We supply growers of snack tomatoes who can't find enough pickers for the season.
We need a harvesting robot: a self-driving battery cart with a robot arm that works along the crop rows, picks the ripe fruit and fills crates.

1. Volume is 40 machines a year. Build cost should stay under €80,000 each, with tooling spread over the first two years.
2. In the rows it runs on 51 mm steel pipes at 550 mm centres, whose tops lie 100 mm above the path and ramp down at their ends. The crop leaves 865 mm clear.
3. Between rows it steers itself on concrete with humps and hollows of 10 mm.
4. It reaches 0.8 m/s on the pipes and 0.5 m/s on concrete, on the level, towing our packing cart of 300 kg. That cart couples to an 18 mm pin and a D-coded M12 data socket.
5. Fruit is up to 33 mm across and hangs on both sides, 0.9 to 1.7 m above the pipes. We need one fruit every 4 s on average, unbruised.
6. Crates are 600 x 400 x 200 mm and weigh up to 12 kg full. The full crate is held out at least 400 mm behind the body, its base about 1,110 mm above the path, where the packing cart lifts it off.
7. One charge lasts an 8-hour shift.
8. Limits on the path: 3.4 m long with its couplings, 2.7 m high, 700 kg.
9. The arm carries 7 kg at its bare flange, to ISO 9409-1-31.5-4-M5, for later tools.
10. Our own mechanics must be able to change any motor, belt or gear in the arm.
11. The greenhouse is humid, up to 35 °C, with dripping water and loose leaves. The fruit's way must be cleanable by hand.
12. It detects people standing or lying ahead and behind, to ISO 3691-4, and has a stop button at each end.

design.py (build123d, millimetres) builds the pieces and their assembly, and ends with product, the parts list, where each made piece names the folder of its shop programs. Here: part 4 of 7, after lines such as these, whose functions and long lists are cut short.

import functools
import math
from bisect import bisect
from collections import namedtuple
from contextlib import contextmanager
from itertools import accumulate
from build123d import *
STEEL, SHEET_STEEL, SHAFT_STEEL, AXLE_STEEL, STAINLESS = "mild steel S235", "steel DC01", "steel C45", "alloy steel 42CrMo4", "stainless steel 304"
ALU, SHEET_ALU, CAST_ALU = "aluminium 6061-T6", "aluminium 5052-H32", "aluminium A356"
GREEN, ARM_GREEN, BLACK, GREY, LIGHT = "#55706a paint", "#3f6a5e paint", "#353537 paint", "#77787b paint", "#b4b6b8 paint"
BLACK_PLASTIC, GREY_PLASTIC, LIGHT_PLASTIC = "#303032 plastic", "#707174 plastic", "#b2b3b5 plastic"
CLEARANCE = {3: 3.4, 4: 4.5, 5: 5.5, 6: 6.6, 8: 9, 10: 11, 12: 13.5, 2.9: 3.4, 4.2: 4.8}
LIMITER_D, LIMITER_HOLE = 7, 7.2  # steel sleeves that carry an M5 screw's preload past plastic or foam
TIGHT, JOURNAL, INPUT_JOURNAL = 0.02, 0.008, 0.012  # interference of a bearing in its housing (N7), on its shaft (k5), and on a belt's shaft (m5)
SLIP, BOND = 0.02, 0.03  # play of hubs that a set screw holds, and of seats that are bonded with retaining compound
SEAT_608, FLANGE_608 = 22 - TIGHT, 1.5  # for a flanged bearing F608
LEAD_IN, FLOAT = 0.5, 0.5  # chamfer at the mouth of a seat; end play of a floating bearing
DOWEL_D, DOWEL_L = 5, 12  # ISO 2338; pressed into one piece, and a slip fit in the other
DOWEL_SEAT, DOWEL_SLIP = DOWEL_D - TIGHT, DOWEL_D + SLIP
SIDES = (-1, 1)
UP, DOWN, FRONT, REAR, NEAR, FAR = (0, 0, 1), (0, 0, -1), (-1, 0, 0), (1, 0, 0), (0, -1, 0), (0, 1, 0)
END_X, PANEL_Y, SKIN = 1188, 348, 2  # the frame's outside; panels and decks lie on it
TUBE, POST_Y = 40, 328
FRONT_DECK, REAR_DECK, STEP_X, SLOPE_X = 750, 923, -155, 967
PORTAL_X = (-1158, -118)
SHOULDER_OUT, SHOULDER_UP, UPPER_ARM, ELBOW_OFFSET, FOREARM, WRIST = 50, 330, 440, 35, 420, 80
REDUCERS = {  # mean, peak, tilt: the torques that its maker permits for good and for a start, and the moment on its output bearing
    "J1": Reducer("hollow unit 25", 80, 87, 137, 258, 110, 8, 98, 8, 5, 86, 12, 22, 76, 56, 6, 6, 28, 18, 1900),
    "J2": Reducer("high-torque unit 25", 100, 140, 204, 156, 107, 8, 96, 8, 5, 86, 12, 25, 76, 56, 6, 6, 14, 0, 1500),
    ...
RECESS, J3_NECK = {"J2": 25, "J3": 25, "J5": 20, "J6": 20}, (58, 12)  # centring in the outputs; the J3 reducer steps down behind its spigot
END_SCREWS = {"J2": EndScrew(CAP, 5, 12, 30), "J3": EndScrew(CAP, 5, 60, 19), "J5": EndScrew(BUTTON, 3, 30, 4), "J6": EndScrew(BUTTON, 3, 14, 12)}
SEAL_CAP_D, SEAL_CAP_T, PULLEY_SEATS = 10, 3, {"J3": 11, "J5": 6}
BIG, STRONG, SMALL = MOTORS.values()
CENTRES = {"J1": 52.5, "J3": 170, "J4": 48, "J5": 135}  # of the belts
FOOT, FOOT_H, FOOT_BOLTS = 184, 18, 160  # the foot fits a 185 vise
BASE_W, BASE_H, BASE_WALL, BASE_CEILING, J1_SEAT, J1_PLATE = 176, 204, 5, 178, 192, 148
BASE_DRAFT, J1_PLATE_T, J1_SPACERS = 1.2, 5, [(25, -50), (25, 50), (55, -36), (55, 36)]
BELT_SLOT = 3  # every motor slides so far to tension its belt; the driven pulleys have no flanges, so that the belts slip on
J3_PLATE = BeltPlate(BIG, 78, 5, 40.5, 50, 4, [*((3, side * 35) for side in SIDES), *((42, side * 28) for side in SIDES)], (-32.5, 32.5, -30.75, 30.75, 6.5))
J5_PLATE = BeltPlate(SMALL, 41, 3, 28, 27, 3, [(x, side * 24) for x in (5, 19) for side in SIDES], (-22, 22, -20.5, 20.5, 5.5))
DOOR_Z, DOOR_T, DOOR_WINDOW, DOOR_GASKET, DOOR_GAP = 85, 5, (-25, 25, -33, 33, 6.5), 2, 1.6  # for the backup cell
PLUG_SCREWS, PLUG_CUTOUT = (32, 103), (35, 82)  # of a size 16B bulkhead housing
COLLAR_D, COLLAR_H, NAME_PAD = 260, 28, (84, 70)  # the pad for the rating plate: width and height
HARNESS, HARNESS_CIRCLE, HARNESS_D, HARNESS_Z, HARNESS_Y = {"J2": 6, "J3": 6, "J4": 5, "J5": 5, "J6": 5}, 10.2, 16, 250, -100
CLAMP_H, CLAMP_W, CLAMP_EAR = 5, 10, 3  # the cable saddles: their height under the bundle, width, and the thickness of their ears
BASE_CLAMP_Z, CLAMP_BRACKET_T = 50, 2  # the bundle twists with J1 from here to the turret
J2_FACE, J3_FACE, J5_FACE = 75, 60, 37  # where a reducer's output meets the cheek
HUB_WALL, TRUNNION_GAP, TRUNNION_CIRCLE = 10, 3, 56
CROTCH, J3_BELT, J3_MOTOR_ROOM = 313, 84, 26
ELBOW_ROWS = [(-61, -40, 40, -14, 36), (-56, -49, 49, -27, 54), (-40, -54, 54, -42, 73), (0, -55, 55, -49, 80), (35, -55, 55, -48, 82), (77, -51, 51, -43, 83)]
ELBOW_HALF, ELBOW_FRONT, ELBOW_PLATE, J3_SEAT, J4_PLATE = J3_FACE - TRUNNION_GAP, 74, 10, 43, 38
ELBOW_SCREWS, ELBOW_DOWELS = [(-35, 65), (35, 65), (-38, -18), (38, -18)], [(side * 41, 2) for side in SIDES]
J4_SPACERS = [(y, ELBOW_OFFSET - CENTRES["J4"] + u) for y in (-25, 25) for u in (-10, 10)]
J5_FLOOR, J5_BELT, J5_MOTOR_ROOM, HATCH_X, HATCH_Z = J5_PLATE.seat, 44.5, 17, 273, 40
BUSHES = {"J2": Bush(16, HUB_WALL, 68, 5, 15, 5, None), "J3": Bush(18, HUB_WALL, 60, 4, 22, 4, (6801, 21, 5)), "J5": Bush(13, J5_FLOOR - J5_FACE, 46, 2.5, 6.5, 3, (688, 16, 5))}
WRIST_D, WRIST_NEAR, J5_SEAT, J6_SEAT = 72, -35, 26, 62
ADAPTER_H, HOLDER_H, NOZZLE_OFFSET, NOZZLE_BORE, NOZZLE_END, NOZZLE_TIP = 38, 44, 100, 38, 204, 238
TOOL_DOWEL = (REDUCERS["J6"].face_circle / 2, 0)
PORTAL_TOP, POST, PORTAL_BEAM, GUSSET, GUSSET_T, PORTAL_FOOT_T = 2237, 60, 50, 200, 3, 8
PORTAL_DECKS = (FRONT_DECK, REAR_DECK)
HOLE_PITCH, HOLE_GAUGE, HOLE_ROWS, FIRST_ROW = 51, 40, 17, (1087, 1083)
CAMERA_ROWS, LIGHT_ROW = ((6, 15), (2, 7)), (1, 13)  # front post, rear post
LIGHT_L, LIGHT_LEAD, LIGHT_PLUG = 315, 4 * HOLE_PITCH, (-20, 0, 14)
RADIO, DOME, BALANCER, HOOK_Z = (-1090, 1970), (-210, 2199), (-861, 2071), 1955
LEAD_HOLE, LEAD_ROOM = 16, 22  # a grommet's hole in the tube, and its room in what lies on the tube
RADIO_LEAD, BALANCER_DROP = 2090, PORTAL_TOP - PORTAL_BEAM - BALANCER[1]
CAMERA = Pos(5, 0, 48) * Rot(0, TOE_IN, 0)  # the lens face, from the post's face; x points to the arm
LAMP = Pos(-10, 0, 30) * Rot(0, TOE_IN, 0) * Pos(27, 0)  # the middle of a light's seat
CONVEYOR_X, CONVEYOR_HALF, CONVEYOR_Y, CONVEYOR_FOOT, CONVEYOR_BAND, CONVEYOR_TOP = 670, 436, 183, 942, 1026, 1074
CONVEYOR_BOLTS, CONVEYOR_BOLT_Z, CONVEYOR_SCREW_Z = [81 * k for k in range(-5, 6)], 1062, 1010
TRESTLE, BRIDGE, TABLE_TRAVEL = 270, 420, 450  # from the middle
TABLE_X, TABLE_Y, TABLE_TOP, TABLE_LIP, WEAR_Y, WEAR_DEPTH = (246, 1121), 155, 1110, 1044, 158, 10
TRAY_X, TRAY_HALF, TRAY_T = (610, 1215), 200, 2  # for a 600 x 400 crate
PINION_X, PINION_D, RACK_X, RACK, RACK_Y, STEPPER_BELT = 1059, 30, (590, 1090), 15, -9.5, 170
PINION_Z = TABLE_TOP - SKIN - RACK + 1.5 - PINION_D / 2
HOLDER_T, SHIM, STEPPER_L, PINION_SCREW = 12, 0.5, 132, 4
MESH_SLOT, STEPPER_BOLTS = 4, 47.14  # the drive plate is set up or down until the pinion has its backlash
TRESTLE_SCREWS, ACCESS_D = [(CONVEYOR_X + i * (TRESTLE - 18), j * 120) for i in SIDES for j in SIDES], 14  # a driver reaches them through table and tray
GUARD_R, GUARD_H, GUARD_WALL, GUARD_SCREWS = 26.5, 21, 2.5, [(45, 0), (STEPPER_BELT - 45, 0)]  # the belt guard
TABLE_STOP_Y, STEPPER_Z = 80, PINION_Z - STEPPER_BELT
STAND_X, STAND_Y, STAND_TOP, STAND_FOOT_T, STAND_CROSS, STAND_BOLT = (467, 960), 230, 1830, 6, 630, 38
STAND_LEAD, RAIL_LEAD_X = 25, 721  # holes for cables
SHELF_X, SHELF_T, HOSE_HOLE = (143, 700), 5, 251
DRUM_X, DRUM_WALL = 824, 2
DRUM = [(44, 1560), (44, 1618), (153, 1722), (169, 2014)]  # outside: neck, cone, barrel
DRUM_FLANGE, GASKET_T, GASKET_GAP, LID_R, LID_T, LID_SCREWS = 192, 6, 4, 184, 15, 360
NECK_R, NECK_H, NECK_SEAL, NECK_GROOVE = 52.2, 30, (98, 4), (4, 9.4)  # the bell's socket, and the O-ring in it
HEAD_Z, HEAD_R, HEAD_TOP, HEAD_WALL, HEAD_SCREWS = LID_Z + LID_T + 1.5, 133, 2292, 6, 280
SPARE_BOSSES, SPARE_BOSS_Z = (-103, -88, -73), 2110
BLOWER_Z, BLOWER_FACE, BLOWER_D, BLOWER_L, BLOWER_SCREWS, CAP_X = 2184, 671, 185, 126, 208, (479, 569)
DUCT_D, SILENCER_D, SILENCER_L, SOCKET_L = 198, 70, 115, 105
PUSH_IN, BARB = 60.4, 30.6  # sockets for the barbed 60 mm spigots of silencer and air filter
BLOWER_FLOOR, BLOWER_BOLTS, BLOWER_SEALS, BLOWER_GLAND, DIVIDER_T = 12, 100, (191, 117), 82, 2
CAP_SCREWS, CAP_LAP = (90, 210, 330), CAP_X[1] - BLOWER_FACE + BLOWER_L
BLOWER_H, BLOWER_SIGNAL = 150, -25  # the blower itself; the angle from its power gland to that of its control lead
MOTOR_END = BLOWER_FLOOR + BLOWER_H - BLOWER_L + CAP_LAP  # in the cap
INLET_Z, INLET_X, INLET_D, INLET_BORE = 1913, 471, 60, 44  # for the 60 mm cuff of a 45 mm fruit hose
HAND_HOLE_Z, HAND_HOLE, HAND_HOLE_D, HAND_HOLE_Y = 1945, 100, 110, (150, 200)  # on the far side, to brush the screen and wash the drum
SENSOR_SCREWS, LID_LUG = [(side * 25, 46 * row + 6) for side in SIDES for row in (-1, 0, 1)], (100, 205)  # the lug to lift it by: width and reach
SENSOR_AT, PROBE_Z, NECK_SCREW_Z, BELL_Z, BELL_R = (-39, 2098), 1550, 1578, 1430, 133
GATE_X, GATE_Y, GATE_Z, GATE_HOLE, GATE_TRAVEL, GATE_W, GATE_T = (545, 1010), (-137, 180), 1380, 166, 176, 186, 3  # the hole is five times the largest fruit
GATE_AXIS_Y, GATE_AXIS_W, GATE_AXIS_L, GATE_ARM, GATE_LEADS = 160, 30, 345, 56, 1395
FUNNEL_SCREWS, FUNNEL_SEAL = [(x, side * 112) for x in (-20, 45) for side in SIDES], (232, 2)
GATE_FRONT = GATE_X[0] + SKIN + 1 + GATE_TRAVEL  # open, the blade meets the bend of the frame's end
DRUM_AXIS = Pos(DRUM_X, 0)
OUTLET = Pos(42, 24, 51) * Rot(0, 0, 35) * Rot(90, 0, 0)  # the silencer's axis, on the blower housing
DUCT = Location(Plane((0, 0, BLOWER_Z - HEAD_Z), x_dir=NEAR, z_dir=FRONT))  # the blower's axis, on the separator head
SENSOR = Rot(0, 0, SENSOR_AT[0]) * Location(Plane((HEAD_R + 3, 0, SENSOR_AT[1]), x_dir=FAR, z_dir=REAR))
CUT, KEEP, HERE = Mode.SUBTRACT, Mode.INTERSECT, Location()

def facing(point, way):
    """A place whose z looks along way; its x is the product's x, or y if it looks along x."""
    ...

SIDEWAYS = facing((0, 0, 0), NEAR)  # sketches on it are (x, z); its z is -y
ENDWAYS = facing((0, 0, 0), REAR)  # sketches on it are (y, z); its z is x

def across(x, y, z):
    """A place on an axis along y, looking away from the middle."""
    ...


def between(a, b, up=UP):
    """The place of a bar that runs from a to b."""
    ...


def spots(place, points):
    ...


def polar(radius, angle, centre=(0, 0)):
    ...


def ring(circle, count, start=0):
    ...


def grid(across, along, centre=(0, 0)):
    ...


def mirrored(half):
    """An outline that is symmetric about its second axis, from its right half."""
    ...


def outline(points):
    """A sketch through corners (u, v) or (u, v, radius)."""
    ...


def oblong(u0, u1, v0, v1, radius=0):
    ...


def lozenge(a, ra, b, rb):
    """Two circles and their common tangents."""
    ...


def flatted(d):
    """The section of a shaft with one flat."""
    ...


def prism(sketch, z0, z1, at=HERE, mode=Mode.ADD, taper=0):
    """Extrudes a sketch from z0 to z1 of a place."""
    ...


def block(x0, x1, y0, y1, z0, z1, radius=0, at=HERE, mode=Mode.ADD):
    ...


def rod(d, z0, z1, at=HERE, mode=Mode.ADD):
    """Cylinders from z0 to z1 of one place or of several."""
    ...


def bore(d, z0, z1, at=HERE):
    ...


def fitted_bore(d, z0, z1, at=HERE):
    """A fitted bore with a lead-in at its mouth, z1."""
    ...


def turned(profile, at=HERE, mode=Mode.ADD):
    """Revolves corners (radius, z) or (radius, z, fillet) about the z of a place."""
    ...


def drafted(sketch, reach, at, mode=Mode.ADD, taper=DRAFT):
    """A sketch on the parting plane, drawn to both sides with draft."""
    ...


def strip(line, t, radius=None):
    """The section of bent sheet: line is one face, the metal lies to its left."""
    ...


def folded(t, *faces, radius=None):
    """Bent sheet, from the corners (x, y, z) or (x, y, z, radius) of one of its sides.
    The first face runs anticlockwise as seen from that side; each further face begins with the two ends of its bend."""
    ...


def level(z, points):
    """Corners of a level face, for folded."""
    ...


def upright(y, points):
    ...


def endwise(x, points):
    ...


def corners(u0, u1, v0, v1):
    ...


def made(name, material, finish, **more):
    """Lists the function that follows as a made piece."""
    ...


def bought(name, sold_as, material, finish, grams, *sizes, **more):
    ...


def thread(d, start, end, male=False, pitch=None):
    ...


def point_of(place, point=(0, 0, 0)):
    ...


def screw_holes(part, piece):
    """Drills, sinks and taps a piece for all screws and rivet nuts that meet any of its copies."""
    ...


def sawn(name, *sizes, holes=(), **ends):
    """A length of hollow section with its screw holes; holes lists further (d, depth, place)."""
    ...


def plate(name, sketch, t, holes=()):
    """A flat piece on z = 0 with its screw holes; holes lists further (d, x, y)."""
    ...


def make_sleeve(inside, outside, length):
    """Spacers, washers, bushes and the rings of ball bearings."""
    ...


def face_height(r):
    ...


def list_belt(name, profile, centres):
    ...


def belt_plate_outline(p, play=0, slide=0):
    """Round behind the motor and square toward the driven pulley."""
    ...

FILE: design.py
@made("Harness bracket", STEEL, "zinc steel")
def make_harness_bracket():
    """Hangs under two of the J1 motor plate's screws, between the bundle and the motor, and carries the base's cable saddle."""
    web, drop = CLAMP_H + HARNESS_D / 2, BASE_CLAMP_Z - 10 - J1_PLATE + J1_PLATE_T
    with BuildPart() as bracket:
        folded(CLAMP_BRACKET_T, endwise(web, mirrored([(58, 0), (58, -20), (22, drop, 4)])), level(0, [(web, -58), (web, 58), (33, 58, 4), (33, -58, 4)]))
        block(-38, 38, -8, 8, 0, 40, 2, ENDWAYS, CUT)  # room for the motor
        screw_holes(bracket, "Harness bracket")
    return bracket.part


@made("Base collar", SHEET_ALU, LIGHT)
def make_base_collar():
    edge = COLLAR_D / 2
    with BuildPart() as collar:
        turned([(58, 0), (edge - 2, 0, 6), (edge - 2, 2 - COLLAR_H), (edge, 2 - COLLAR_H), (edge, 2, 8), (58, 2)])
        bore(ACCESS_D, 0, 2, spots(HERE, grid(FOOT_BOLTS, FOOT_BOLTS)))  # over the foot's bolts
        screw_holes(collar, "Base collar")
    return collar.part


@made("Base apron", SHEET_ALU, LIGHT)
def make_base_apron():
    """Keeps stems and leaves off the base; it hangs from the collar's top."""
    edge = COLLAR_D / 2 + 3
    with BuildPart() as apron:
        prism(strip([(-edge + 10, -152), (-edge, 0), (-96, 0)], 1.5, 2), -80, 80, ENDWAYS)
        prism(outline(mirrored([(24, -152, 6), (78, -8), (78, 10)])), 80, 160, SIDEWAYS, KEEP)
        screw_holes(apron, "Base apron")
    return apron.part


@made("Connector plate", SHEET_ALU, GREY)
def make_connector_plate():
    with BuildPart() as plate:
        block(-42, 42, -68, 68, 0, 4, 5)
        block(-PLUG_CUTOUT[0] / 2, PLUG_CUTOUT[0] / 2, -PLUG_CUTOUT[1] / 2, PLUG_CUTOUT[1] / 2, 0, 4, 1, mode=CUT)
        screw_holes(plate, "Connector plate")
    return plate.part


DOOR_OUTLINE, DOOR_SCREWS = (-31, 31, -48, 48, 6), [(0, side * 41) for side in SIDES]


@made("Battery door", SHEET_ALU, GREY)
def make_battery_door():
    """Carries the backup board on its inside."""
    return plate("Battery door", oblong(*DOOR_OUTLINE), DOOR_T)


@made("Door gasket", "rubber EPDM", "black rubber")
def make_door_gasket():
    """The door squeezes it by a fifth."""
    return plate("Door gasket", oblong(*DOOR_OUTLINE) - oblong(*DOOR_WINDOW), DOOR_GASKET, [(CLEARANCE[4], *spot) for spot in DOOR_SCREWS])


def slots(d, points, rotation=0, travel=BELT_SLOT):
    with BuildSketch() as sketch:
        with Locations(*points):
            SlotOverall(CLEARANCE[d] + travel, CLEARANCE[d], rotation)
    return sketch.sketch


@made("J1 motor plate", STEEL, "zinc steel")
def make_j1_motor_plate():
    edge = outline([(15, -58, 6), (36, -58, 6), (86, -32, 6), (86, 32, 6), (36, 58, 6), (15, 58, 6)])
    return plate("J1 motor plate", edge - slots(5, J1_SPACERS), J1_PLATE_T, [(BIG.pilot + 0.3, CENTRES["J1"], 0)])


@made("J4 motor plate", STEEL, "zinc steel")
def make_j4_motor_plate():
    posts = [(y, z - ELBOW_OFFSET + CENTRES["J4"]) for y, z in J4_SPACERS]
    return plate("J4 motor plate", oblong(-30.5, 30.5, -21, 21, 8) - slots(4, posts, 90), 3, [(SMALL.pilot + 0.3, 0, 0)])


def belt_plate(name, p):
    return plate(name, belt_plate_outline(p) - slots(p.screw, p.screws), p.t, [(p.motor.pilot + 0.3, 0, 0)])


@made("J3 motor plate", STEEL, "zinc steel")
def make_j3_motor_plate():
    return belt_plate("J3 motor plate", J3_PLATE)


@made("J5 motor plate", STEEL, "zinc steel")
def make_j5_motor_plate():
    return belt_plate("J5 motor plate", J5_PLATE)


@made("Elbow plate", ALU, ARM_GREEN)
def make_elbow_plate():
    with BuildPart() as plate:
        block(-49.5, 49.5, -42, ELBOW_ROWS[-1][-1] - 1, 0, ELBOW_PLATE, 24)
        fitted_bore(REDUCERS["J4"].body, ELBOW_PLATE, 0, Pos(0, ELBOW_OFFSET))
        bore(DOWEL_SLIP, 0, ELBOW_PLATE, spots(HERE, ELBOW_DOWELS))
        screw_holes(plate, "Elbow plate")
    return plate.part


def trunnion(name, inside, journal, pilot, flange, wall, gap, thick):
    """Hollow pivot for the cable side of a joint; the flange's seat is z = 0. The bearing floats on it: the reducer alone locates the link."""
    end, shoulder = -wall - gap - 7, FLOAT - wall - gap
    with BuildPart() as pivot:
        turned([(inside / 2 + 0.5, end), (journal / 2 - 0.5, end), (journal / 2, end + 0.5), (journal / 2, shoulder), (journal / 2 + 1.8, shoulder), (journal / 2 + 1.8, -wall - 0.5), (pilot / 2 - 0.015, 0.5 - wall),
                (pilot / 2 - 0.015, 0), (flange / 2, 0), (flange / 2, thick), (inside / 2 + 1.5, thick), (inside / 2, thick - 1.5), (inside / 2, end + 0.5)])
        screw_holes(pivot, name)
    return pivot.part


@made("Trunnion", SHAFT_STEEL, "blackened steel")
def make_trunnion():
    return trunnion("Trunnion", 33, 40, 46, 66, HUB_WALL, TRUNNION_GAP, 4)


@made("Wrist trunnion", SHAFT_STEEL, "blackened steel")
def make_wrist_trunnion():
    return trunnion("Wrist trunnion", 15, 20, 24, 40, J5_FLOOR - J5_FACE, J5_FACE + WRIST_NEAR, 2.5)


def pilot_bush(name, axis):
    """Centres the reducer's output in the cheek. The output screws clamp its flange, and two jacking threads draw it out for service.
    At J3 and J5 it also seats the bearing that takes the belt's pull. The reducer's face is z = 0."""
    b, edge = BUSHES[axis], (RECESS[axis] - SLIP) / 2
    top = b.wall + b.thick
    collar = [(edge + 2, top), (edge + 2, b.length)] * (b.length > top)
    with BuildPart() as bush:
        turned([(b.inside / 2, -3.5), (edge - LEAD_IN, -3.5), (edge, LEAD_IN - 3.5), (edge, b.wall), (b.flange / 2, b.wall), (b.flange / 2, top), *collar, (b.inside / 2, b.length)])
        if b.bearing:
            fitted_bore(b.bearing[1] + BOND, b.length - b.bearing[2], b.length)
        bore(b.jack, b.wall, top, spots(HERE, ring(REDUCERS[axis].face_circle, 2, 90)))
        screw_holes(bush, name)
    return bush.part


@made("Pilot bush", SHAFT_STEEL, "blackened steel")
def make_pilot_bush():
    return pilot_bush("Pilot bush", "J2")


@made("Elbow pilot bush", SHAFT_STEEL, "blackened steel")
def make_elbow_pilot_bush():
    return pilot_bush("Elbow pilot bush", "J3")


@made("Wrist pilot bush", SHAFT_STEEL, "blackened steel")
def make_wrist_pilot_bush():
    return pilot_bush("Wrist pilot bush", "J5")


def input_shaft_length(axis):
    return {"J3": J3_BELT - J3_SEAT, "J5": J5_BELT - J5_SEAT}[axis] + PULLEY_SEATS[axis] + REDUCERS[axis].tail - END_SCREWS[axis].web


def input_shaft_bore(axis):
    return round(CLEARANCE[END_SCREWS[axis].d] - 0.2, 1)


def input_shaft(axis):
    """Its inner flat slides into the wave generator, and a screw through its bore draws it onto the web; its collar lies between the bearing's inner ring and the pulley."""
    r, screw, end = REDUCERS[axis], END_SCREWS[axis], input_shaft_length(axis)
    edge, face = (r.shaft + INPUT_JOURNAL) / 2, r.tail - screw.web + face_height(r)
    bearing, pulley = face + BUSHES[axis].length, end - PULLEY_SEATS[axis]
    with BuildPart() as shaft:
        turned([(0, 0), (edge - LEAD_IN, 0), (edge, LEAD_IN), (edge, bearing), (edge + 1, bearing), (edge + 1, pulley), (edge, pulley), (edge, end - LEAD_IN), (edge - LEAD_IN, end), (0, end)])
        bore(input_shaft_bore(axis), 0, end)
        for z0, z1 in ((0, face - 2 * r.face_screw + 1), (pulley, end)):
            block(r.shaft / 2 - 1, r.shaft, -r.shaft, r.shaft, z0, z1, mode=CUT)
    return shaft.part


@made("J3 input shaft", SHAFT_STEEL, "steel")
def make_j3_input_shaft():
    return input_shaft("J3")


@made("J5 input shaft", SHAFT_STEEL, "steel")
def make_j5_input_shaft():
    return input_shaft("J5")


# ======== Picking tool ========
TOOL_SCREWS = ring(REDUCERS["J6"].face_circle, 4, 45)


@made("Tool adapter", ALU, BLACK)
def make_tool_adapter():
    with BuildPart() as adapter:
        turned([(0, -3), (9.5, -3), (9.98, -2.5), (9.98, 0), (30, 0), (33, 3), (33, 22), (37, 26), (37, ADAPTER_H), (22, ADAPTER_H), (22, ADAPTER_H + 2.5), (21.5, ADAPTER_H + 3), (0, ADAPTER_H + 3)])
        bore(DOWEL_SEAT, 0, ADAPTER_H + 3, Pos(*TOOL_DOWEL))  # a pin at each end clocks flange and holder
        screw_holes(adapter, "Tool adapter")
    return adapter.part


@made("Nozzle holder", "PETG", BLACK_PLASTIC)
def make_nozzle_holder():
    with BuildPart() as holder:
        prism(lozenge((-NOZZLE_OFFSET, 0), 50, (0, 0), 52), 0, HOLDER_H)
        chamfer(holder.edges().group_by(Axis.Z)[0] + holder.edges().group_by(Axis.Z)[-1], 3)
        prism(lozenge((-NOZZLE_OFFSET, 0), 54, (0, 0), 56) - lozenge((-NOZZLE_OFFSET, 0), 49, (0, 0), 51), 9, 10.5, mode=CUT)
        bore(44.4, 0, 3)
        bore(LIMITER_HOLE, 0, 14, spots(HERE, TOOL_SCREWS))
        bore(DOWEL_D + 0.2, 0, 10, Pos(*TOOL_DOWEL))
        bore(60.5, 0, HOLDER_H, Pos(-NOZZLE_OFFSET, 0))
        screw_holes(holder, "Nozzle holder")
    return holder.part


@made("Nozzle", "PETG", BLACK_PLASTIC)
def make_nozzle():
    """From the hose stub to the lip's seat; z as for the tool flange."""
    inside, barb = NOZZLE_BORE / 2, [(20.6, NOZZLE_END - 16), (20.6, NOZZLE_END - 6), (21.1, NOZZLE_END - 6), (20.6, NOZZLE_END)]
    with BuildPart() as nozzle:
        turned([(inside, -18), (22, -18), (23, -16), (23, 8), (39, 24), (39, ADAPTER_H), (30, ADAPTER_H), (30, 136), (25.5, 150), (23.5, NOZZLE_END - 16), *barb, (inside, NOZZLE_END)])
        screw_holes(nozzle, "Nozzle")
    return nozzle.part


@made("Nozzle lip", "silicone", "#404042 rubber")
def make_nozzle_lip():
    """Soft tube, cut on a slant so that it slips under the fruit."""
    length = NOZZLE_TIP - NOZZLE_END + 16
    with BuildPart() as lip:
        rod(46, 0, length + 10)
        bore(40, 0, length + 10)
        block(-40, 40, -40, 40, 0, 40, at=Pos(0, 0, length) * Rot(0, -15, 0), mode=CUT)
    return lip.part


# ======== Portal ========
def row(end, k):
    return FIRST_ROW[end] + k * HOLE_PITCH


def post_place(end):
    """The post's x is up, and its z looks away from the arm."""
    x = PORTAL_X[end]
    return between((x, 0, PORTAL_DECKS[end] + PORTAL_FOOT_T), (x, 0, PORTAL_TOP - PORTAL_BEAM / 2), (FRONT, REAR)[end])


def lead_heights(end):
    return [*(row(end, k) for k in CAMERA_ROWS[end]), row(end, LIGHT_ROW[end]) - LIGHT_LEAD]


def portal_post(name, end):
    back, x = post_place(end).inverse(), PORTAL_X[end]
    taps = [(5, x + u * HOLE_GAUGE / 2, row(end, k)) for k in range(HOLE_ROWS) for u in SIDES]
    leads = [(LEAD_HOLE, x, z) for z in lead_heights(end)]
    holes = [(d, POST + 1, back * across(u, -POST / 2, z)) for d, u, z in taps + leads] + [(LEAD_HOLE, 4, back * across(x, -POST / 2, RADIO_LEAD))] * (end == 0)
    return sawn(name, POST, POST, 3, PORTAL_TOP - PORTAL_BEAM / 2 - PORTAL_DECKS[end] - PORTAL_FOOT_T, end=math.degrees(math.atan2(PORTAL_BEAM, POST)), holes=holes)


@made("Front portal post", STEEL, BLACK)
def make_front_portal_post():
    return portal_post("Front portal post", 0)


@made("Rear portal post", STEEL, BLACK)
def make_rear_portal_post():
    return portal_post("Rear portal post", 1)


@made("Portal beam", STEEL, BLACK)
def make_portal_beam():
    middle, lean = sum(PORTAL_X) / 2, math.degrees(math.atan2(POST, PORTAL_BEAM))
    holes = [(LEAD_HOLE, 4, across(DOME[0] - middle, -POST / 2, 0))]
    return sawn("Portal beam", POST, PORTAL_BEAM, 3, PORTAL_X[1] - PORTAL_X[0], start=-lean, end=lean, holes=holes)


def gusset(name, holes):
    """About the corner of the centre lines, with x along the beam."""
    out, top, inside, under = 7 - POST / 2, PORTAL_BEAM / 2 - 7, POST / 2, -PORTAL_BEAM / 2
    edge = [(out, under - GUSSET - 10), (inside - 7, under - GUSSET - 10), (inside + GUSSET + 10, under + 7), (inside + GUSSET + 10, top), (out, top)]
    return plate(name, outline([(*corner, 3) for corner in edge]), GUSSET_T, holes)


@made("Front gusset", STEEL, BLACK)
def make_front_gusset():
    return gusset("Front gusset", [(LEAD_ROOM, 0, RADIO_LEAD - PORTAL_TOP + PORTAL_BEAM / 2)])


@made("Rear gusset", STEEL, BLACK)
def make_rear_gusset():
    return gusset("Rear gusset", [(LEAD_ROOM, PORTAL_X[1] - DOME[0], 0)])


@made("Portal foot", STEEL, BLACK)
def make_portal_foot():
    return plate("Portal foot", oblong(-37, 37, -110, 110, 6), PORTAL_FOOT_T, [(30, 0, 0)])


@made("Portal rib", STEEL, BLACK)
def make_portal_rib():
    return plate("Portal rib", outline([(8, 0), (72, 0), (72, 10), (10, 135), (0, 135), (0, 8)]), 6)


@made("Camera plate", SHEET_ALU, BLACK)
def make_camera_plate():
    half = [(-70, 37.5, 4), (-29, 37.5, 2), (-29, 60, 4), (29, 60, 4), (29, 37.5, 2), (55, 37.5, 4)]
    return plate("Camera plate", outline(half + [(x, -y, r) for x, y, r in reversed(half)]), 3, [(LEAD_ROOM, 0, 0)])


@made("Camera housing", "ASA", GREY_PLASTIC)
def make_camera_housing():
    """A wedge on the camera plate, in that plate's coordinates."""
    with BuildPart() as housing:
        block(-52, 52, -32, 32, -80, 0, 6, CAMERA)
        chamfer(housing.faces().sort_by(Axis(CAMERA))[-1].edges(), 4)
        block(-56, 56, -40, 40, 3, 90, mode=KEEP)
        block(-45.4, 45.4, -12.9, 12.9, -25, 0, 4, CAMERA, CUT)
        block(-6.5, 6.5, -6.5, 6.5, 0, 26, mode=CUT)  # cable way
        block(0, 17, -6.5, 6.5, 0, 9, mode=CUT)
        screw_holes(housing, "Camera housing")
    return housing.part


@bought("Stereo camera", "stereo depth camera 90 x 25 x 25, USB 3, 5 V 3.5 W", "aluminium", "#2c2c30 paint", 75)
def make_stereo_camera():
    with BuildPart() as camera:
        block(-45, 45, -12.5, 12.5, -25, -1, 4.5)
        for d, x in ((9, -34), (10, -19), (7, 6), (11, 31)):  # lenses and projector
            turned([(0, -3), (d / 4, -3), (d / 2, -1), (d / 2, 0), (0, 0)], Pos(x, 0), CUT)
        screw_holes(camera, "Stereo camera")
    return camera.part


@made("Light bracket", SHEET_ALU, BLACK)
def make_light_bracket():
    (x0, _, z0), (x1, _, z1) = (point_of(LAMP, (u, 0, 0)) for u in (-27, 27))
    with BuildPart() as bracket:
        folded(2, level(2, corners(-36, x0, -90, 90)), endwise(x0, corners(-90, 90, 2, z0)), [(x0, -90, z0), (x0, 90, z0), (x1, 90, z1), (x1, -90, z1)])
        screw_holes(bracket, "Light bracket")
    return bracket.part


@bought("Light bar", "LED bar light 315, white, 24 V 16 W, strobed", "aluminium", "#58595c paint", 480)
def make_light_bar():
    with BuildPart() as bar:
        prism(outline(mirrored([(27, 0), (27, 22), (19, 32)])), -LIGHT_L / 2, LIGHT_L / 2, SIDEWAYS)
        block(-15, 15, 8 - LIGHT_L / 2, LIGHT_L / 2 - 8, 31, 32, mode=CUT)  # lens
        rod(13, -LIGHT_L / 2 - 10, LIGHT_L / 2 + 10, Pos(*LIGHT_PLUG) * SIDEWAYS)  # M12 plugs, in and out
        screw_holes(bar, "Light bar")
    return bar.part


@bought("Radio", "outdoor wireless client with two antennas, PoE 12 W", "ASA", LIGHT_PLASTIC, 1150)
def make_radio():
    with BuildPart() as radio:
        prism(outline([(-82, 0, 8), (82, 0, 8), (82, 244, 8), (0, 262, 60), (-82, 244, 8)]), 0, 52)
        chamfer(radio.faces().sort_by(Axis.Z)[-1].edges(), 4)
        for side in SIDES:
            turned([(0, -20), (9, -20), (9, 12), (5, 20), (4, 205), (0, 205)], Pos(side * 35, 255, 26) * Rot(0, 0, -side * 15) * Rot(-90, 0, 0))
        screw_holes(radio, "Radio")
    return radio.part


@bought("Dome camera", "pan and tilt dome camera with wall arm, PoE 8 W", "aluminium", "#1a1a1c paint", 900)
def make_dome_camera():
    with BuildPart() as camera:
        turned([(0, -137), (46, -137, 44), (46, -84), (58.5, -66, 6), (58.5, 0, 5), (0, 0)], Pos(0, 0, 62) * Rot(-90, 0, 0))
        block(-42, 42, -50, 26, 0, 14, 6)
        block(-25, 25, -45, -4, 0, 30)
        screw_holes(camera, "Dome camera")
    return camera.part


BALANCER_UNIT = "spring balancer 1 to 2.5 kg with cord and hook"


@bought("Balancer", BALANCER_UNIT, "steel", GREEN, 950, threads=[thread(6, (39, 0, BALANCER_DROP), (39, 0, BALANCER_DROP + 18), True)])
def make_balancer():
    top = BALANCER_DROP
    with BuildPart() as reel:
        turned([(0, -27), (63, -27), (73, -18), (73, 18), (63, 27), (0, 27)], SIDEWAYS)
        turned([(0, 40), (13, 40), (12, 84), (8, 86), (8, top - 12), (5, top - 9), (9, top - 3), (9, top), (3, top), (3, top + 18), (0, top + 18)], Pos(39, 0))
        turned([(0, -94), (5, -94), (9, -62), (0, -62)], Pos(33, 0))
    return reel.part


@bought("Balancer hook", BALANCER_UNIT, "steel", "grey steel", 25)
def make_balancer_hook():
    with BuildPart() as hook:
        prism(lozenge((0, -7), 7, (-5, -36), 12), -2.5, 2.5, SIDEWAYS)
        bore(6, -3, 3, SIDEWAYS * Pos(0, -7))
        bore(15, -3, 3, SIDEWAYS * Pos(-5, -36))
        prism(outline([(-5, -36), (14, -32), (14, -16), (-3, -21)]), -3, 3, SIDEWAYS, CUT)
    return hook.part


# ======== Crate conveyor ========
@made("Conveyor side", SHEET_ALU, GREEN)
def make_conveyor_side():
    fold = [(-CONVEYOR_Y, CONVEYOR_TOP), (-CONVEYOR_Y, 988), (-CONVEYOR_Y - 12, 970), (-CONVEYOR_Y - 12, CONVEYOR_FOOT)]
    with BuildPart() as sheet:
        folded(SKIN, *[[(CONVEYOR_HALF, *a), (-CONVEYOR_HALF, *a), (-CONVEYOR_HALF, *b), (CONVEYOR_HALF, *b)] for a, b in zip(fold, fold[1:])])
        screw_holes(sheet, "Conveyor side")
    return sheet.part


@made("Conveyor band", SHEET_ALU, GREEN)
def make_conveyor_band():
    return plate("Conveyor band", oblong(-CONVEYOR_HALF, CONVEYOR_HALF, CONVEYOR_BAND, CONVEYOR_TOP, 3), 4)


def wear_section():
    """Of the near wear rail, as (y, z)."""
    back, face, floor = SKIN - CONVEYOR_Y, -WEAR_Y, -WEAR_Y - WEAR_DEPTH
    low, high = TABLE_LIP, TABLE_LIP + SKIN + 1
    return [(back, CONVEYOR_TOP), (back, CONVEYOR_TOP - 40), (face, CONVEYOR_TOP - 40), (face, low), (floor, low), (floor, high), (face, high), (face, CONVEYOR_TOP)]


@made("Wear rail", "acetal (POM)", "black plastic")
def make_wear_rail():
    with BuildPart() as rail:
        prism(outline(wear_section()), -CONVEYOR_HALF, CONVEYOR_HALF, ENDWAYS)
        screw_holes(rail, "Wear rail")
    return rail.part


def conveyor_web(name, bottom):
    """A web at x = 0 with flanges toward -x for the conveyor's sides; on the deck it has a foot too."""
    half, low = CONVEYOR_Y - SKIN, CONVEYOR_SCREW_Z - 17
    foot = [level(bottom, [(0, -150), (0, 150), (-32, 150), (-32, -150)])] * (bottom < low)
    with BuildPart() as web:
        folded(3, endwise(0, corners(-half, half, bottom, CONVEYOR_BAND)), *[upright(side * half, [(0, low), (0, CONVEYOR_BAND), (-32, CONVEYOR_BAND), (-32, low)]) for side in SIDES], *foot)
        if foot:
            bore(CLEARANCE[6], -4, 1, spots(ENDWAYS, [(side * TABLE_STOP_Y, CONVEYOR_SCREW_Z) for side in SIDES]))
            block(-40, 40, bottom + 20, CONVEYOR_SCREW_Z - 22, -4, 1, 10, ENDWAYS, CUT)
        prism(slots(5, [(HOLDER_T / 2, CONVEYOR_SCREW_Z + u * 7) for u in SIDES], 90, MESH_SLOT), -4, 1, ENDWAYS, CUT)
        screw_holes(web, name)
    return web.part


@made("Conveyor trestle", STEEL, GREEN)
def make_conveyor_trestle():
    return conveyor_web("Conveyor trestle", REAR_DECK)


@made("Conveyor bridge", STEEL, GREEN)
def make_conveyor_bridge():
    return conveyor_web("Conveyor bridge", CONVEYOR_SCREW_Z - 17)


@made("Table", SHEET_STEEL, BLACK)
def make_table():
    x0, x1 = TABLE_X
    edge = WEAR_Y + WEAR_DEPTH - 1
    with BuildPart() as table:
        folded(SKIN, level(TABLE_TOP, corners(x0, x1, -TABLE_Y, TABLE_Y)), *[upright(side * TABLE_Y, corners(x0, x1, TABLE_TOP, TABLE_LIP + SKIN)) for side in SIDES],
               *[level(TABLE_LIP + SKIN, corners(x0, x1, side * TABLE_Y, side * edge)) for side in SIDES])
        bore(ACCESS_D, -SKIN, 0, spots(Pos(0, 0, TABLE_TOP), TRESTLE_SCREWS))
        screw_holes(table, "Table")
    return table.part


@made("Table stop", STEEL, "zinc steel")
def make_table_stop():
    with BuildPart() as stop:
        folded(4, level(0, corners(0, 50, -22, 22)), endwise(0, corners(-22, 22, 0, CONVEYOR_SCREW_Z - 14 - TABLE_TOP + SKIN)))
        screw_holes(stop, "Table stop")
    return stop.part


@made("Crate tray", STAINLESS, "stainless steel")
def make_crate_tray():
    x0, x1 = TRAY_X
    with BuildPart() as tray:
        folded(TRAY_T, level(0, corners(x1, x0, -TRAY_HALF, TRAY_HALF)),
               *[[(x, -75, 0), (x, 75, 0), (x + flare, 75, high, 6), (x + flare, -75, high, 6)] for x, flare, high in ((x0, -17, 75), (x1, 11, 52))])
        bore(ACCESS_D, 0, TRAY_T, spots(HERE, TRESTLE_SCREWS[2:]))
        screw_holes(tray, "Crate tray")
    return tray.part


def stepper_slots():
    return slots(4, grid(STEPPER_BOLTS, STEPPER_BOLTS, (0, -STEPPER_BELT)), 90)


@made("Conveyor drive plate", ALU, "black anodised aluminium")
def make_conveyor_drive_plate():
    """About the pinion's axis; it reaches from the trestle to the bridge."""
    half, front, under = CONVEYOR_X + BRIDGE - 3 - PINION_X, CONVEYOR_X + TRESTLE - PINION_X, -STEPPER_BELT - 35
    low, high = CONVEYOR_SCREW_Z - 17 - PINION_Z, CONVEYOR_BAND - PINION_Z
    edge = [(half, under, 3), (half, 20, 3), (-half, 20, 3), (-half, high, 12), (front, high), (front, low), (-half, low, 12), (-half - 3, under, 3)]
    return plate("Conveyor drive plate", outline(edge) - stepper_slots(), HOLDER_T, [(SEAT_608, 0, 0), (38.5 + BELT_SLOT, 0, -STEPPER_BELT)])


@made("Belt guard", "ASA", BLACK_PLASTIC)
def make_belt_guard():
    """Shuts in the conveyor's belt and both pulleys against the drive plate. About the pinion's axis; its x points to the motor."""
    def round_belt(radius):
        return lozenge((0, 0), radius, (STEPPER_BELT, 0), radius)

    heads = STEPPER_BELT - STEPPER_BOLTS / 2
    with BuildPart() as guard:
        prism(round_belt(GUARD_R), 0, GUARD_H)
        chamfer(guard.faces().sort_by(Axis.Z)[-1].edges(), 1.5)
        prism(round_belt(GUARD_R - GUARD_WALL), 0, GUARD_H - GUARD_WALL, mode=CUT)
        block(heads - 6, heads + 6, -GUARD_R - 1, GUARD_R + 1, 0, 3, mode=CUT)  # over the motor's screws
        rod(14, 0, GUARD_H - 1, spots(HERE, GUARD_SCREWS))
        screw_holes(guard, "Belt guard")
    return guard.part


@made("Pinion shaft", SHAFT_STEEL, "steel")
def make_pinion_shaft():
    """Round in its bearings, with a flat at each end."""
    d, length, edge = 8, 43.5, (8 + JOURNAL) / 2
    with BuildPart() as shaft:
        turned([(0, 0), (edge - LEAD_IN, 0), (edge, LEAD_IN), (edge, length - LEAD_IN), (edge - LEAD_IN, length), (0, length)])
        for z0, z1 in ((0, RACK), (length - 12.5, length)):
            block(d / 2 - 1, d, -d, d, z0, z1, mode=CUT)
    return shaft.part


bought("Shim 8", "shim ring DIN 988 8 x 12 x 0.5", "steel", "steel", 0.3, 8.1, 12, SHIM)(make_sleeve)
RACK_SET = "rack and pinion set, module 1.5, 20 teeth, rack 15 x 15 x 500"


@bought("Pinion", RACK_SET, "steel", "blackened steel", 70, threads=[thread(PINION_SCREW, (PINION_D / 2 - 2, 0, RACK / 2), (3, 0, RACK / 2))])
def make_pinion():
    with BuildPart() as pinion:
        rod(PINION_D - 0.5, 0, RACK)
        prism(flatted(8 + SLIP), 0, RACK, mode=CUT)
        bore(PINION_SCREW, 0, PINION_D, facing((0, 0, RACK / 2), REAR))
    return pinion.part


@bought("Rack", RACK_SET, "steel", "blackened steel", 790)
def make_rack():
    with BuildPart() as rack:
        block(*RACK_X, -RACK / 2, RACK / 2, 1.5 - RACK, 0)
        screw_holes(rack, "Rack")
    return rack.part


STEPPER = "closed-loop stepper motor NEMA 23, 3 N m, 4.2 A, with encoder"


@bought("Stepper motor", STEPPER, "steel and aluminium", "#1e1e20 paint", 1660)
def make_stepper_motor():
    with BuildPart() as case:
        block(-28.2, 28.2, -28.2, 28.2, -5, 0, 4)
        prism(outline(mirrored([(17, -28.2), (17, -17), (28.2, -17), (28.2, 17), (17, 17), (17, 28.2)])), 20 - STEPPER_L, -5)
        rod(44, -STEPPER_L, 20 - STEPPER_L)
        rod(38.1, 0, 1.6)
        bore(8.2, -70, 2)
        screw_holes(case, "Stepper motor")
    return case.part


@bought("Stepper motor shaft", STEPPER, "steel", "bright steel", 40)
def make_stepper_motor_shaft():
    with BuildPart() as shaft:
        rod(8, -69.8, 3)
        prism(flatted(8), 3, 25)
    return shaft.part


list_belt("Conveyor belt", "5M", STEPPER_BELT)


# ======== Separator stand ========
STAND_RAIL_Z = STAND_TOP - TUBE / 2


@made("Stand leg", STEEL, BLACK)
def make_stand_leg():
    long = STAND_RAIL_Z - REAR_DECK - STAND_FOOT_T
    return sawn("Stand leg", TUBE, TUBE, 3, long, end=45, holes=[(STAND_LEAD, 4, facing((GATE_LEADS - STAND_RAIL_Z + long / 2, 0, -TUBE / 2), DOWN))])


@made("Stand top rail", STEEL, BLACK)
def make_stand_top_rail():
    return sawn("Stand top rail", TUBE, TUBE, 3, STAND_X[1] - STAND_X[0], start=-45, end=45, holes=[(STAND_LEAD, 4, Pos(RAIL_LEAD_X - sum(STAND_X) / 2, 0, TUBE / 2))])


@made("Stand cross rail", STEEL, BLACK)
def make_stand_cross_rail():
    return sawn("Stand cross rail", TUBE, TUBE, 3, 2 * STAND_Y - TUBE, holes=[(6.5, 4, facing((0, 0, -TUBE / 2), DOWN))])


@made("Stand brace", STEEL, BLACK)
def make_stand_brace():
    return plate("Stand brace", outline([(52, 0), (0, -52), (0, -148), (148, 0)]), 6)


@made("Stand gusset", STEEL, BLACK)
def make_stand_gusset():
    return plate("Stand gusset", outline([(8, 0), (50, 0), (50, 8), (6, 156), (0, 156), (0, 8)]), 5)


@made("Stand foot", STEEL, BLACK)
def make_stand_foot():
    return plate("Stand foot", oblong(-26, 76, -28, 28, 5), STAND_FOOT_T, [(34, 0, 0)])


@made("Hose shelf", SHEET_ALU, LIGHT)
def make_hose_shelf():
    half = [(SHELF_X[0], 70, 15), (STAND_X[0] - 20, STAND_Y + 18, 15), (SHELF_X[1], STAND_Y + 18, 4)]
    return plate("Hose shelf", outline(half + [(x, -y, r) for x, y, r in reversed(half)]), SHELF_T, [(82, HOSE_HOLE, 0), (2 * drum_radius(STAND_TOP) + 16, DRUM_X, 0)])


# ======== Separator ========
def drum_radius(z):
    (r0, z0), (r1, z1) = DRUM[-2:]
    return r0 + (r1 - r0) * (z - z0) / (z1 - z0)


def drum_line():
    """The drum's outer face, from the outlet to the flange's edge."""
    return [(35, DRUM[0][1]), *DRUM, (DRUM_FLANGE, DRUM[-1][1])]


@made("Drum", SHEET_ALU, BLACK)
def make_drum():
    with BuildPart() as drum:
        revolve((Rot(90, 0, 0) * strip(drum_line(), DRUM_WALL, 3)).faces(), Axis.Z)
        bore(50, 100, 200, facing((0, 0, INLET_Z), FRONT))
        bore(HAND_HOLE_D + 0.4, 100, 200, facing((0, 0, HAND_HOLE_Z), FAR))
        screw_holes(drum, "Drum")
    return drum.part

@made("Drum collar", ALU, BLACK)
def make_drum_collar():
    """Welded round the drum's neck; it carries the outlet bell and its O-ring."""
    inside, root, edge, (low, high) = DRUM[0][0] + 0.2, NECK_SEAL[0] / 2, NECK_R - 0.3, NECK_GROOVE
    with BuildPart() as collar:
        turned([(inside, 0), (edge - 1, 0), (edge, 1), (edge, low), (root, low), (root, high), (edge, high), (edge, NECK_H), (inside, NECK_H)])
        screw_holes(collar, "Drum collar")
    return collar.part


@made("Hand hole neck", ALU, BLACK)
def make_hand_hole_neck():
    with BuildPart() as neck:
        rod(HAND_HOLE_D, *HAND_HOLE_Y)
        fitted_bore(HAND_HOLE, *HAND_HOLE_Y)
    return neck.part


@bought("Hand hole plug", f"expanding plug {HAND_HOLE} with silicone ring and wing nut", "silicone", "grey plastic", 190)
def make_hand_hole_plug():
    edge = HAND_HOLE / 2
    with BuildPart() as plug:
        turned([(0, -28), (edge - 3, -28), (edge + 0.3, -22), (edge + 0.3, -10), (edge - 3, -4), (edge - 3, 0), (edge + 6, 0), (edge + 6, 4), (10, 4), (10, 14), (0, 14)])
        block(-30, 30, -3, 3, 6, 20, 2)
    return plug.part


@made("Drum bracket", SHEET_ALU, "aluminium")
def make_drum_bracket():
    """Lies on the stand and is welded to the drum."""
    back, high = -STAND_Y - 22, 63
    with BuildPart() as bracket:
        folded(4, level(0, corners(82, -82, back, -120)), upright(back, [(-82, 0), (82, 0), (82, high - 24), (58, high), (-58, high), (-82, high - 24)]), radius=5)
        bore(2 * drum_radius(STAND_TOP + 4), 0, 4)
        prism(oblong(-20, 20, 17, high - 9, 4), -back - 5, 1 - back, SIDEWAYS, CUT)
        for side in SIDES:
            prism(outline([(side * x, z, 4) for x, z in ((31, 17), (73, 17), (73, high - 27), (55, high - 9), (31, high - 9))]), -back - 5, 1 - back, SIDEWAYS, CUT)
        screw_holes(bracket, "Drum bracket")
    return bracket.part


INLET_L = DRUM_X - drum_radius(INLET_Z) + 8 - INLET_X


@made("Inlet", ALU, "aluminium")
def make_inlet():
    with BuildPart() as inlet:
        turned([(INLET_BORE / 2, 0), (INLET_D / 2 - 1, 0), (INLET_D / 2, 1), (INLET_D / 2, INLET_L - 10), (24.9, INLET_L - 10), (24.9, INLET_L), (INLET_BORE / 2, INLET_L)])
        bore(7, -INLET_D, INLET_D, facing((0, 0, INLET_L - 74), REAR))  # the fruit counter looks through here
    return inlet.part


@made("Inlet collar", "PETG", LIGHT_PLASTIC)
def make_inlet_collar():
    """Covers the inlet's weld; in the inlet's coordinates."""
    with BuildPart() as collar:
        turned([(INLET_D / 2, INLET_L - 42), (40, INLET_L - 42), (44, INLET_L - 26), (60, INLET_L - 16), (60, INLET_L + 12), (40, INLET_L + 12), (40, INLET_L - 18), (INLET_D / 2, INLET_L - 22)])
        turned([(0, DRUM[2][1]), *((r + 0.5, z) for r, z in DRUM[2:]), (0, DRUM[3][1])], facing((INLET_X, 0, INLET_Z), REAR).inverse() * DRUM_AXIS, CUT)
    return collar.part


@bought("Fruit counter", "ring light barrier 60, 24 V, with its own windows and seals", "PBT", "#28282a plastic", 100, threads=[thread(6, (0, -38, 34), (0, -INLET_D / 2, 34))])
def make_fruit_counter():
    with BuildPart() as sensor:
        turned([(INLET_D / 2, 0), (33, 0), (33, 22), (38, 24), (38, 44), (INLET_D / 2, 44)])
        block(34, 50, -7, 7, 27, 41, 2)  # keyed plug
        bore(6, 0, 40, facing((0, 0, 34), NEAR))
    return sensor.part


@bought("Hose clamp", "bolted hose clamp 60 x 20", STAINLESS, "stainless steel", 70)
def make_hose_clamp():
    with BuildPart() as clamp:
        rod(INLET_D + 6, 0, 20)
        block(-8, 8, -38, 38, 2, 18, 3)
        bore(INLET_D, 0, 20)
    return clamp.part


@made("Lid gasket", "foam", "black rubber")
def make_lid_gasket():
    """Closed-cell EPDM; the sleeves on its screws leave it two thirds of its thickness."""
    return plate("Lid gasket", Circle(LID_R + 3) - Circle(DRUM[-1][0] - 4), GASKET_T, [(LIMITER_HOLE, *spot) for spot in ring(LID_SCREWS, 8, 22.5)])


@made("Lid", ALU, "aluminium")
def make_lid():
    with BuildPart() as lid:
        rod(2 * LID_R + 4, 0, LID_T)
        block(-LID_LUG[0] / 2, LID_LUG[0] / 2, -LID_LUG[1], 0, 0, LID_T, 8)
        bore(2 * HEAD_R - 16, 0, LID_T)
        screw_holes(lid, "Lid")
    return lid.part


@made("Screen", STAINLESS, "stainless steel")
def make_screen():
    """Keeps fruit and leaves out of the blower. It lies on sealant between lid and head, and is brushed clean through the hand hole."""
    with BuildSketch() as screen:
        add(lozenge((0, 0), HEAD_R + 15, (HEAD_R + 68, 0), 14))
        with Locations(*[(x, y) for x in range(-90, 91, 15) for y in (-45, 45) if x not in (15, 30)]):
            SlotOverall(60, 7, rotation=90, mode=CUT)
    return plate("Screen", screen.sketch, 1.5)


@made("Curtain bracket", STAINLESS, "stainless steel")
def make_curtain_bracket():
    with BuildPart() as bracket:
        folded(2, level(0, corners(0, 22, -75, 75)), endwise(0, corners(-75, 75, 0, -42)))
        screw_holes(bracket, "Curtain bracket")
    return bracket.part


@made("Curtain", "silicone", "white rubber")
def make_curtain():
    """Hangs across the inlet's jet and takes the speed off the fruit."""
    return plate("Curtain", oblong(-75, 75, -215, -22, 10), 4)


@made("Curtain strip", STAINLESS, "stainless steel")
def make_curtain_strip():
    return plate("Curtain strip", oblong(-75, 75, -8, 8, 3), 2)


@functools.cache
def separator_head_blank():
    high, duct_z, reach, sensor_z = HEAD_TOP - HEAD_Z, BLOWER_Z - HEAD_Z, DRUM_X - BLOWER_FACE, SENSOR_AT[1] - HEAD_Z
    with BuildPart() as dome:
        turned([(0, 0), (HEAD_R, 0), (HEAD_R, high + 1, 92), (0, high + 1)])
        drafted(oblong(-150, 150, -10, high), 150, SIDEWAYS, KEEP)
    with BuildPart() as foot:
        rod(2 * HEAD_R + 30, -10, 20)
        drafted(oblong(-160, 160, -5, 11), 160, SIDEWAYS, KEEP, 1.1)
    with BuildPart() as flange:
        rod(BLOWER_SCREWS + 12, reach - 20, reach + 10, DUCT)
        drafted(oblong(-reach - 4, 14 - reach, 0, 300), 120, SIDEWAYS, KEEP, 1.1)
    with BuildPart() as pad:
        prism(oblong(82, 128.5, 2, sensor_z + 63, 6), 0, 125, SIDEWAYS, taper=1.1)
        block(-80, 80, -80, 80, -30, 0, at=Pos(0, 0, -HEAD_Z) * SENSOR, mode=KEEP)
    with BuildPart() as blank:
        add([dome.part, foot.part, flange.part, pad.part])
        rod(DUCT_D, 20, reach, DUCT)
        drafted(oblong(4 - reach, -60, duct_z - 7, duct_z + 7), 104, SIDEWAYS, taper=1.1)  # ribs
        drafted(oblong(4 - reach, -50, duct_z + 90, duct_z + 104), 5, SIDEWAYS, taper=5)
        for angle in SPARE_BOSSES:  # bosses for further sensors
            turned([(0, -2), (9, -2), (6, 6), (0, 6)], Rot(0, 0, angle) * facing((HEAD_R, 0, SPARE_BOSS_Z - HEAD_Z), REAR))
    return blank.part


@functools.cache
def separator_head_room():
    inside, high = HEAD_R - HEAD_WALL, HEAD_TOP - HEAD_Z + 1 - HEAD_WALL
    with BuildPart() as room:
        turned([(0, -8), (inside, -8), (inside, high, 92 - HEAD_WALL), (0, high)])
        rod(DUCT_D - 2 * HEAD_WALL, 20, DRUM_X - BLOWER_FACE + 7, DUCT)
    return room.part


@made("Separator head", CAST_ALU, "#3a3a3c paint")
def make_separator_head():
    with BuildPart() as head:
        add(separator_head_blank())
        add(separator_head_room(), mode=CUT)
        block(BLOWER_FACE - DRUM_X, 200, -200, 200, 0, 300, mode=KEEP)  # machined: both flanges
        bore(4.5, -16, 0, Pos(0, 0, -HEAD_Z) * SENSOR)
        screw_holes(head, "Separator head")
    return head.part


@made("Blower housing", "ASA", "#3a3a3c plastic")
def make_blower_housing():
    with BuildPart() as housing:
        rod(BLOWER_SCREWS + 12, 0, 6)
        rod(BLOWER_D, 0, BLOWER_L)
        block(-4, 4, -BLOWER_D / 2 - 5, BLOWER_D / 2 + 5, 0, 45)  # ribs behind the flange
        turned([(0, 0), (SILENCER_D / 2, 0), (SILENCER_D / 2, SOCKET_L, 3), (0, SOCKET_L)], OUTLET)
        bore(BLOWER_D - 12, BLOWER_FLOOR, BLOWER_L)
        bore(PUSH_IN, 0, SOCKET_L, OUTLET)
        bore(2 * BARB + 0.8, SOCKET_L - 19, SOCKET_L - 12, OUTLET)
        bore(50, 0, BLOWER_FLOOR)
        for inside, z in zip(BLOWER_SEALS, (0, BLOWER_FLOOR - 2.4)):  # grooves for O-rings of 3 mm cord
            turned(corners(inside / 2 - 0.5, inside / 2 + 3.5, z, z + 2.4), mode=CUT)
        bore(LIMITER_HOLE, 0, 6, spots(HERE, ring(BLOWER_SCREWS, 6, 7)))
        bore(LIMITER_HOLE, 0, BLOWER_FLOOR, spots(HERE, ring(BLOWER_BOLTS, 3, 90)))
        glands = [Rot(0, 0, angle) * facing((0, 0, BLOWER_GLAND), FRONT) for angle in (0, BLOWER_SIGNAL)]
        rod(34, 84, 93, glands)
        bore(20.5, 80, 100, glands)
        rod(12, 81, 88, [Rot(0, 0, angle) * facing((0, 0, BLOWER_L - CAP_LAP + 9), REAR) for angle in CAP_SCREWS])
        screw_holes(housing, "Blower housing")
    return housing.part


@made("Blower divider", SHEET_ALU, "aluminium")
def make_blower_divider():
    """Parts the blower's exhaust from its motor's cooling air."""
    return plate("Blower divider", Circle(BLOWER_D / 2) - Circle(49), DIVIDER_T)


@made("Blower cap", "ASA", "#3a3a3c plastic")
def make_blower_cap():
    long, edge, lap = CAP_X[1] - CAP_X[0], BLOWER_D / 2 + 6, CAP_LAP + DIVIDER_T + 0.1
    with BuildPart() as ribs:
        turned([(0, 16), (edge + 4.5, 16), (edge + 4.5, long - 3, 22), (0, long - 3)])
        prism(outline([polar(radius, 30 * k + turn) for k in range(12) for radius, turn in ((70, -9), (120, -8), (120, 8), (70, 9))]), 0, long, mode=KEEP)
    with BuildPart() as cap:
        turned([(0, 0), (edge, 0), (edge, long, 18), (0, long)])
        add(ribs.part)
        turned([(0, 0), (BLOWER_D / 2 + 0.3, 0), (BLOWER_D / 2 + 0.3, lap), (BLOWER_D / 2 - 2, lap), (BLOWER_D / 2 - 2, long - 6, 12), (0, long - 6)], mode=CUT)
        turned([(48.4, MOTOR_END - 6), (51.4, MOTOR_END - 6), (51.4, long - 5), (48.4, long - 5)])  # leads the filtered air to the motor's fan, and keeps the warm air from it
        bore(PUSH_IN, 0, long)
        bore(14, 80, 110, [Rot(0, 0, angle) * facing((0, 0, z), REAR) for angle in range(135, 286, 30) for z in (38, 58)])  # the cooling air leaves here
        screw_holes(cap, "Blower cap")
    return cap.part


VACUUM = "brushless bypass vacuum motor 145, 230 V 1100 W, with its driver, 0 to 10 V speed input, enable and fault line"


@bought("Blower", VACUUM, "steel and copper", "zinc steel", 1900)
def make_blower():
    with BuildPart() as case:
        turned([(22, 0), (72.5, 0), (72.5, 58), (48, 66), (48, BLOWER_H), (0, BLOWER_H), (0, 140), (25, 140), (25, 48), (62, 48), (62, 14), (22, 14)])
        for k in range(3):  # outlets
            block(55, 80, -22, 22, 22, 44, at=Rot(0, 0, 120 * k - 25), mode=CUT)
        turned(corners(30, 44, 122, BLOWER_H), mode=CUT)  # its own fan draws the cooling air in at the end, and blows it out at the side
        for k in range(6):
            block(40, 50, -13, 13, 122, 138, at=Rot(0, 0, 60 * k), mode=CUT)
        screw_holes(case, "Blower")
    return case.part


@bought("Blower impeller", VACUUM, "aluminium and steel", "aluminium", 450)
def make_blower_impeller():
    with BuildPart() as rotor:
        turned([(0, 42), (61, 42), (61, 44), (6, 44), (6, 60), (24.8, 60), (24.8, 139.7), (0, 139.7)])
        for k in range(9):
            block(22, 58, 10, 11.2, 14.3, 42, at=Rot(0, 0, 40 * k))
    return rotor.part


@bought("Silencer", "exhaust silencer 70 with push-in spigot 60", "PP", "#333335 plastic", 160)
def make_silencer():
    with BuildPart() as silencer:
        turned([(27.5, -18), (29.5, -18), (BARB, -12.1), (30, -12.1), (30, 0), (SILENCER_D / 2, 0), (SILENCER_D / 2, SILENCER_L, 5), (0, SILENCER_L), (0, SILENCER_L - 3), (31, SILENCER_L - 3), (31, 4), (27.5, 4)])
        bore(9, SILENCER_L - 3, SILENCER_L, spots(HERE, [(0, 0), *ring(42, 8)]))
        with Locations(*[Rot(0, 0, angle) * Pos(0, 0, z) for angle in (30, 90, 150) for z in range(14, 100, 12)]):
            Box(SILENCER_D + 2, 14, 5, mode=CUT)
    return silencer.part


@bought("Motor air filter", "push-in breather filter 75", "PP", LIGHT_PLASTIC, 60)
def make_motor_air_filter():
    with BuildPart() as breather:
        turned([(27.5, -12), (29.5, -12), (BARB, -6.1), (30, -6.1), (30, 0), (37.5, 0), (37.5, 28, 6), (0, 28), (0, 25), (27.5, 25)])
        bore(9.5, 25, 28, spots(HERE, [(0, 0), *ring(22, 6), *ring(44, 12)]))
    return breather.part


@bought("Vacuum sensor", "vacuum sensor 0 to -300 mbar, 24 V, with angled plug", "PBT", "#8d8e91 plastic", 110)
def make_vacuum_sensor():
    with BuildPart() as sensor:
        block(-31, 31, -46, 58, 0, 3, 4)
        block(-19, 19, -33, 33, 0, 30, 8)
        rod(20, 30, 62, Pos(0, 0, 16) * Rot(-90, 0, 0))
        screw_holes(sensor, "Vacuum sensor")
    return sensor.part


@made("Outlet bell", "PETG", "#363638 plastic")
def make_outlet_bell():
    seat, top = DRUM[0][1], DRUM[0][1] + NECK_H
    outside = [(BELL_R, BELL_Z), (BELL_R, 1474, 36), (71, 1497), (71, 1504), (77, 1504), (77, 1511), (71, 1511), (71, 1532), (74, 1532), (74, 1540), (70, 1540), (70, top - 5), (65, top)]
    with BuildPart() as bell:
        turned([(BELL_R - 18, BELL_Z), *outside, (NECK_R + 1.5, top), (NECK_R, top - 4), (NECK_R, seat), (38, seat), (38, 1500), (BELL_R - 18, BELL_Z + 22)])
        bore(8.3, 30, 80, facing((0, 0, PROBE_Z), FRONT))
        for angle in (45, 135, 225, 315):  # the screws' recesses open to the rim
            block(BELL_R - 9.5, BELL_R + 1, -4.5, 4.5, BELL_Z + 7, 1490, at=Rot(0, 0, angle), mode=CUT)
        screw_holes(bell, "Outlet bell")
    return bell.part


@bought("Fill probe", "capacitive level probe 8 x 125, 24 V", STAINLESS, "stainless steel", 35)
def make_fill_probe():
    with BuildPart() as probe:
        turned([(0, 39), (4, 39), (4, 71), (6, 71), (6, 78), (3.5, 80), (3, 164), (0, 164)])
    return probe.part


@made("Gate funnel", "PETG", "#363638 plastic")
def make_gate_funnel():
    high = BELL_Z - GATE_Z
    with BuildPart() as funnel:
        rod(2 * BELL_R, 0, high)
        block(-40, 55, GATE_Y[0] + SKIN, -100, 4, high, 3)
        turned([(0, 0), (GATE_HOLE / 2, 0), (GATE_HOLE / 2, 8), (BELL_R - 18, high), (0, high)], mode=CUT)
        block(-BELL_R, GATE_W / 2, -GATE_W / 2 - 0.8, GATE_W / 2 + 0.8, 0, GATE_T + 0.5, mode=CUT)
        block(-BELL_R, GATE_FRONT + GATE_ARM + 10 - DRUM_X, 0, BELL_R, 0, GATE_T + 0.5, mode=CUT)  # for the blade's arm
        turned(corners(FUNNEL_SEAL[0] / 2 - 0.3, FUNNEL_SEAL[0] / 2 + 2.4, high - 1.5, high), mode=CUT)  # groove for the O-ring under the bell
        screw_holes(funnel, "Gate funnel")
    return funnel.part


@made("Gate frame", SHEET_ALU, BLACK)
def make_gate_frame():
    """Its z = 0 is the face that the blade slides on."""
    x0, x1 = (x - DRUM_X for x in GATE_X)
    with BuildPart() as frame:
        folded(SKIN, level(-SKIN, corners(x1, x0, *GATE_Y)), *[upright(y, [(x0 + 55, -SKIN), (x1, -SKIN), (x1, 48, 22), (x0 + 130, 48), (x0 + 55, 7)]) for y in GATE_Y],
               endwise(x0, corners(GATE_Y[0] + 6, GATE_Y[1] - 6, -SKIN, 14)))
        bore(GATE_HOLE + 6, -SKIN, 0)
        screw_holes(frame, "Gate frame")
    return frame.part


@made("Gate blade", STAINLESS, "stainless steel")
def make_gate_blade():
    """Its arm is screwed to the carriage of the gate's axis, whose ball guide keeps it square; it runs clear of the funnel's sides."""
    front, half, y = GATE_FRONT - DRUM_X, GATE_W / 2, GATE_AXIS_Y - GATE_AXIS_W / 2 - 2
    with BuildPart() as blade:
        folded(GATE_T, level(0, [(front, y), (front + GATE_ARM, y), (front + GATE_ARM, half, 6), (half, half, 4), (half, -half, 4), (front, -half)]), upright(y, corners(front, front + GATE_ARM, 0, 32)), radius=4)
        screw_holes(blade, "Gate blade")
    return blade.part


GATE_AXIS = f"linear axis {GATE_AXIS_W} with ball screw, ball guide, cover strip and closed-loop stepper motor 48 V, 100 N, stroke 180"


@bought("Gate axis", GATE_AXIS, "aluminium", "black anodised aluminium", 820)
def make_gate_axis():
    """Stands on z = 0 and runs along x."""
    half = GATE_AXIS_W / 2
    with BuildPart() as case:
        block(0, GATE_AXIS_L, -half, half, 0, 14)
        prism(outline(mirrored([(5, 14), (8, 20), (8, 24)])), 0, GATE_AXIS_L, ENDWAYS)
        block(-half, half, 0, 36, GATE_AXIS_L - 95, GATE_AXIS_L, 2, ENDWAYS)  # motor and encoder, with a keyed plug
        screw_holes(case, "Gate axis")
    return case.part
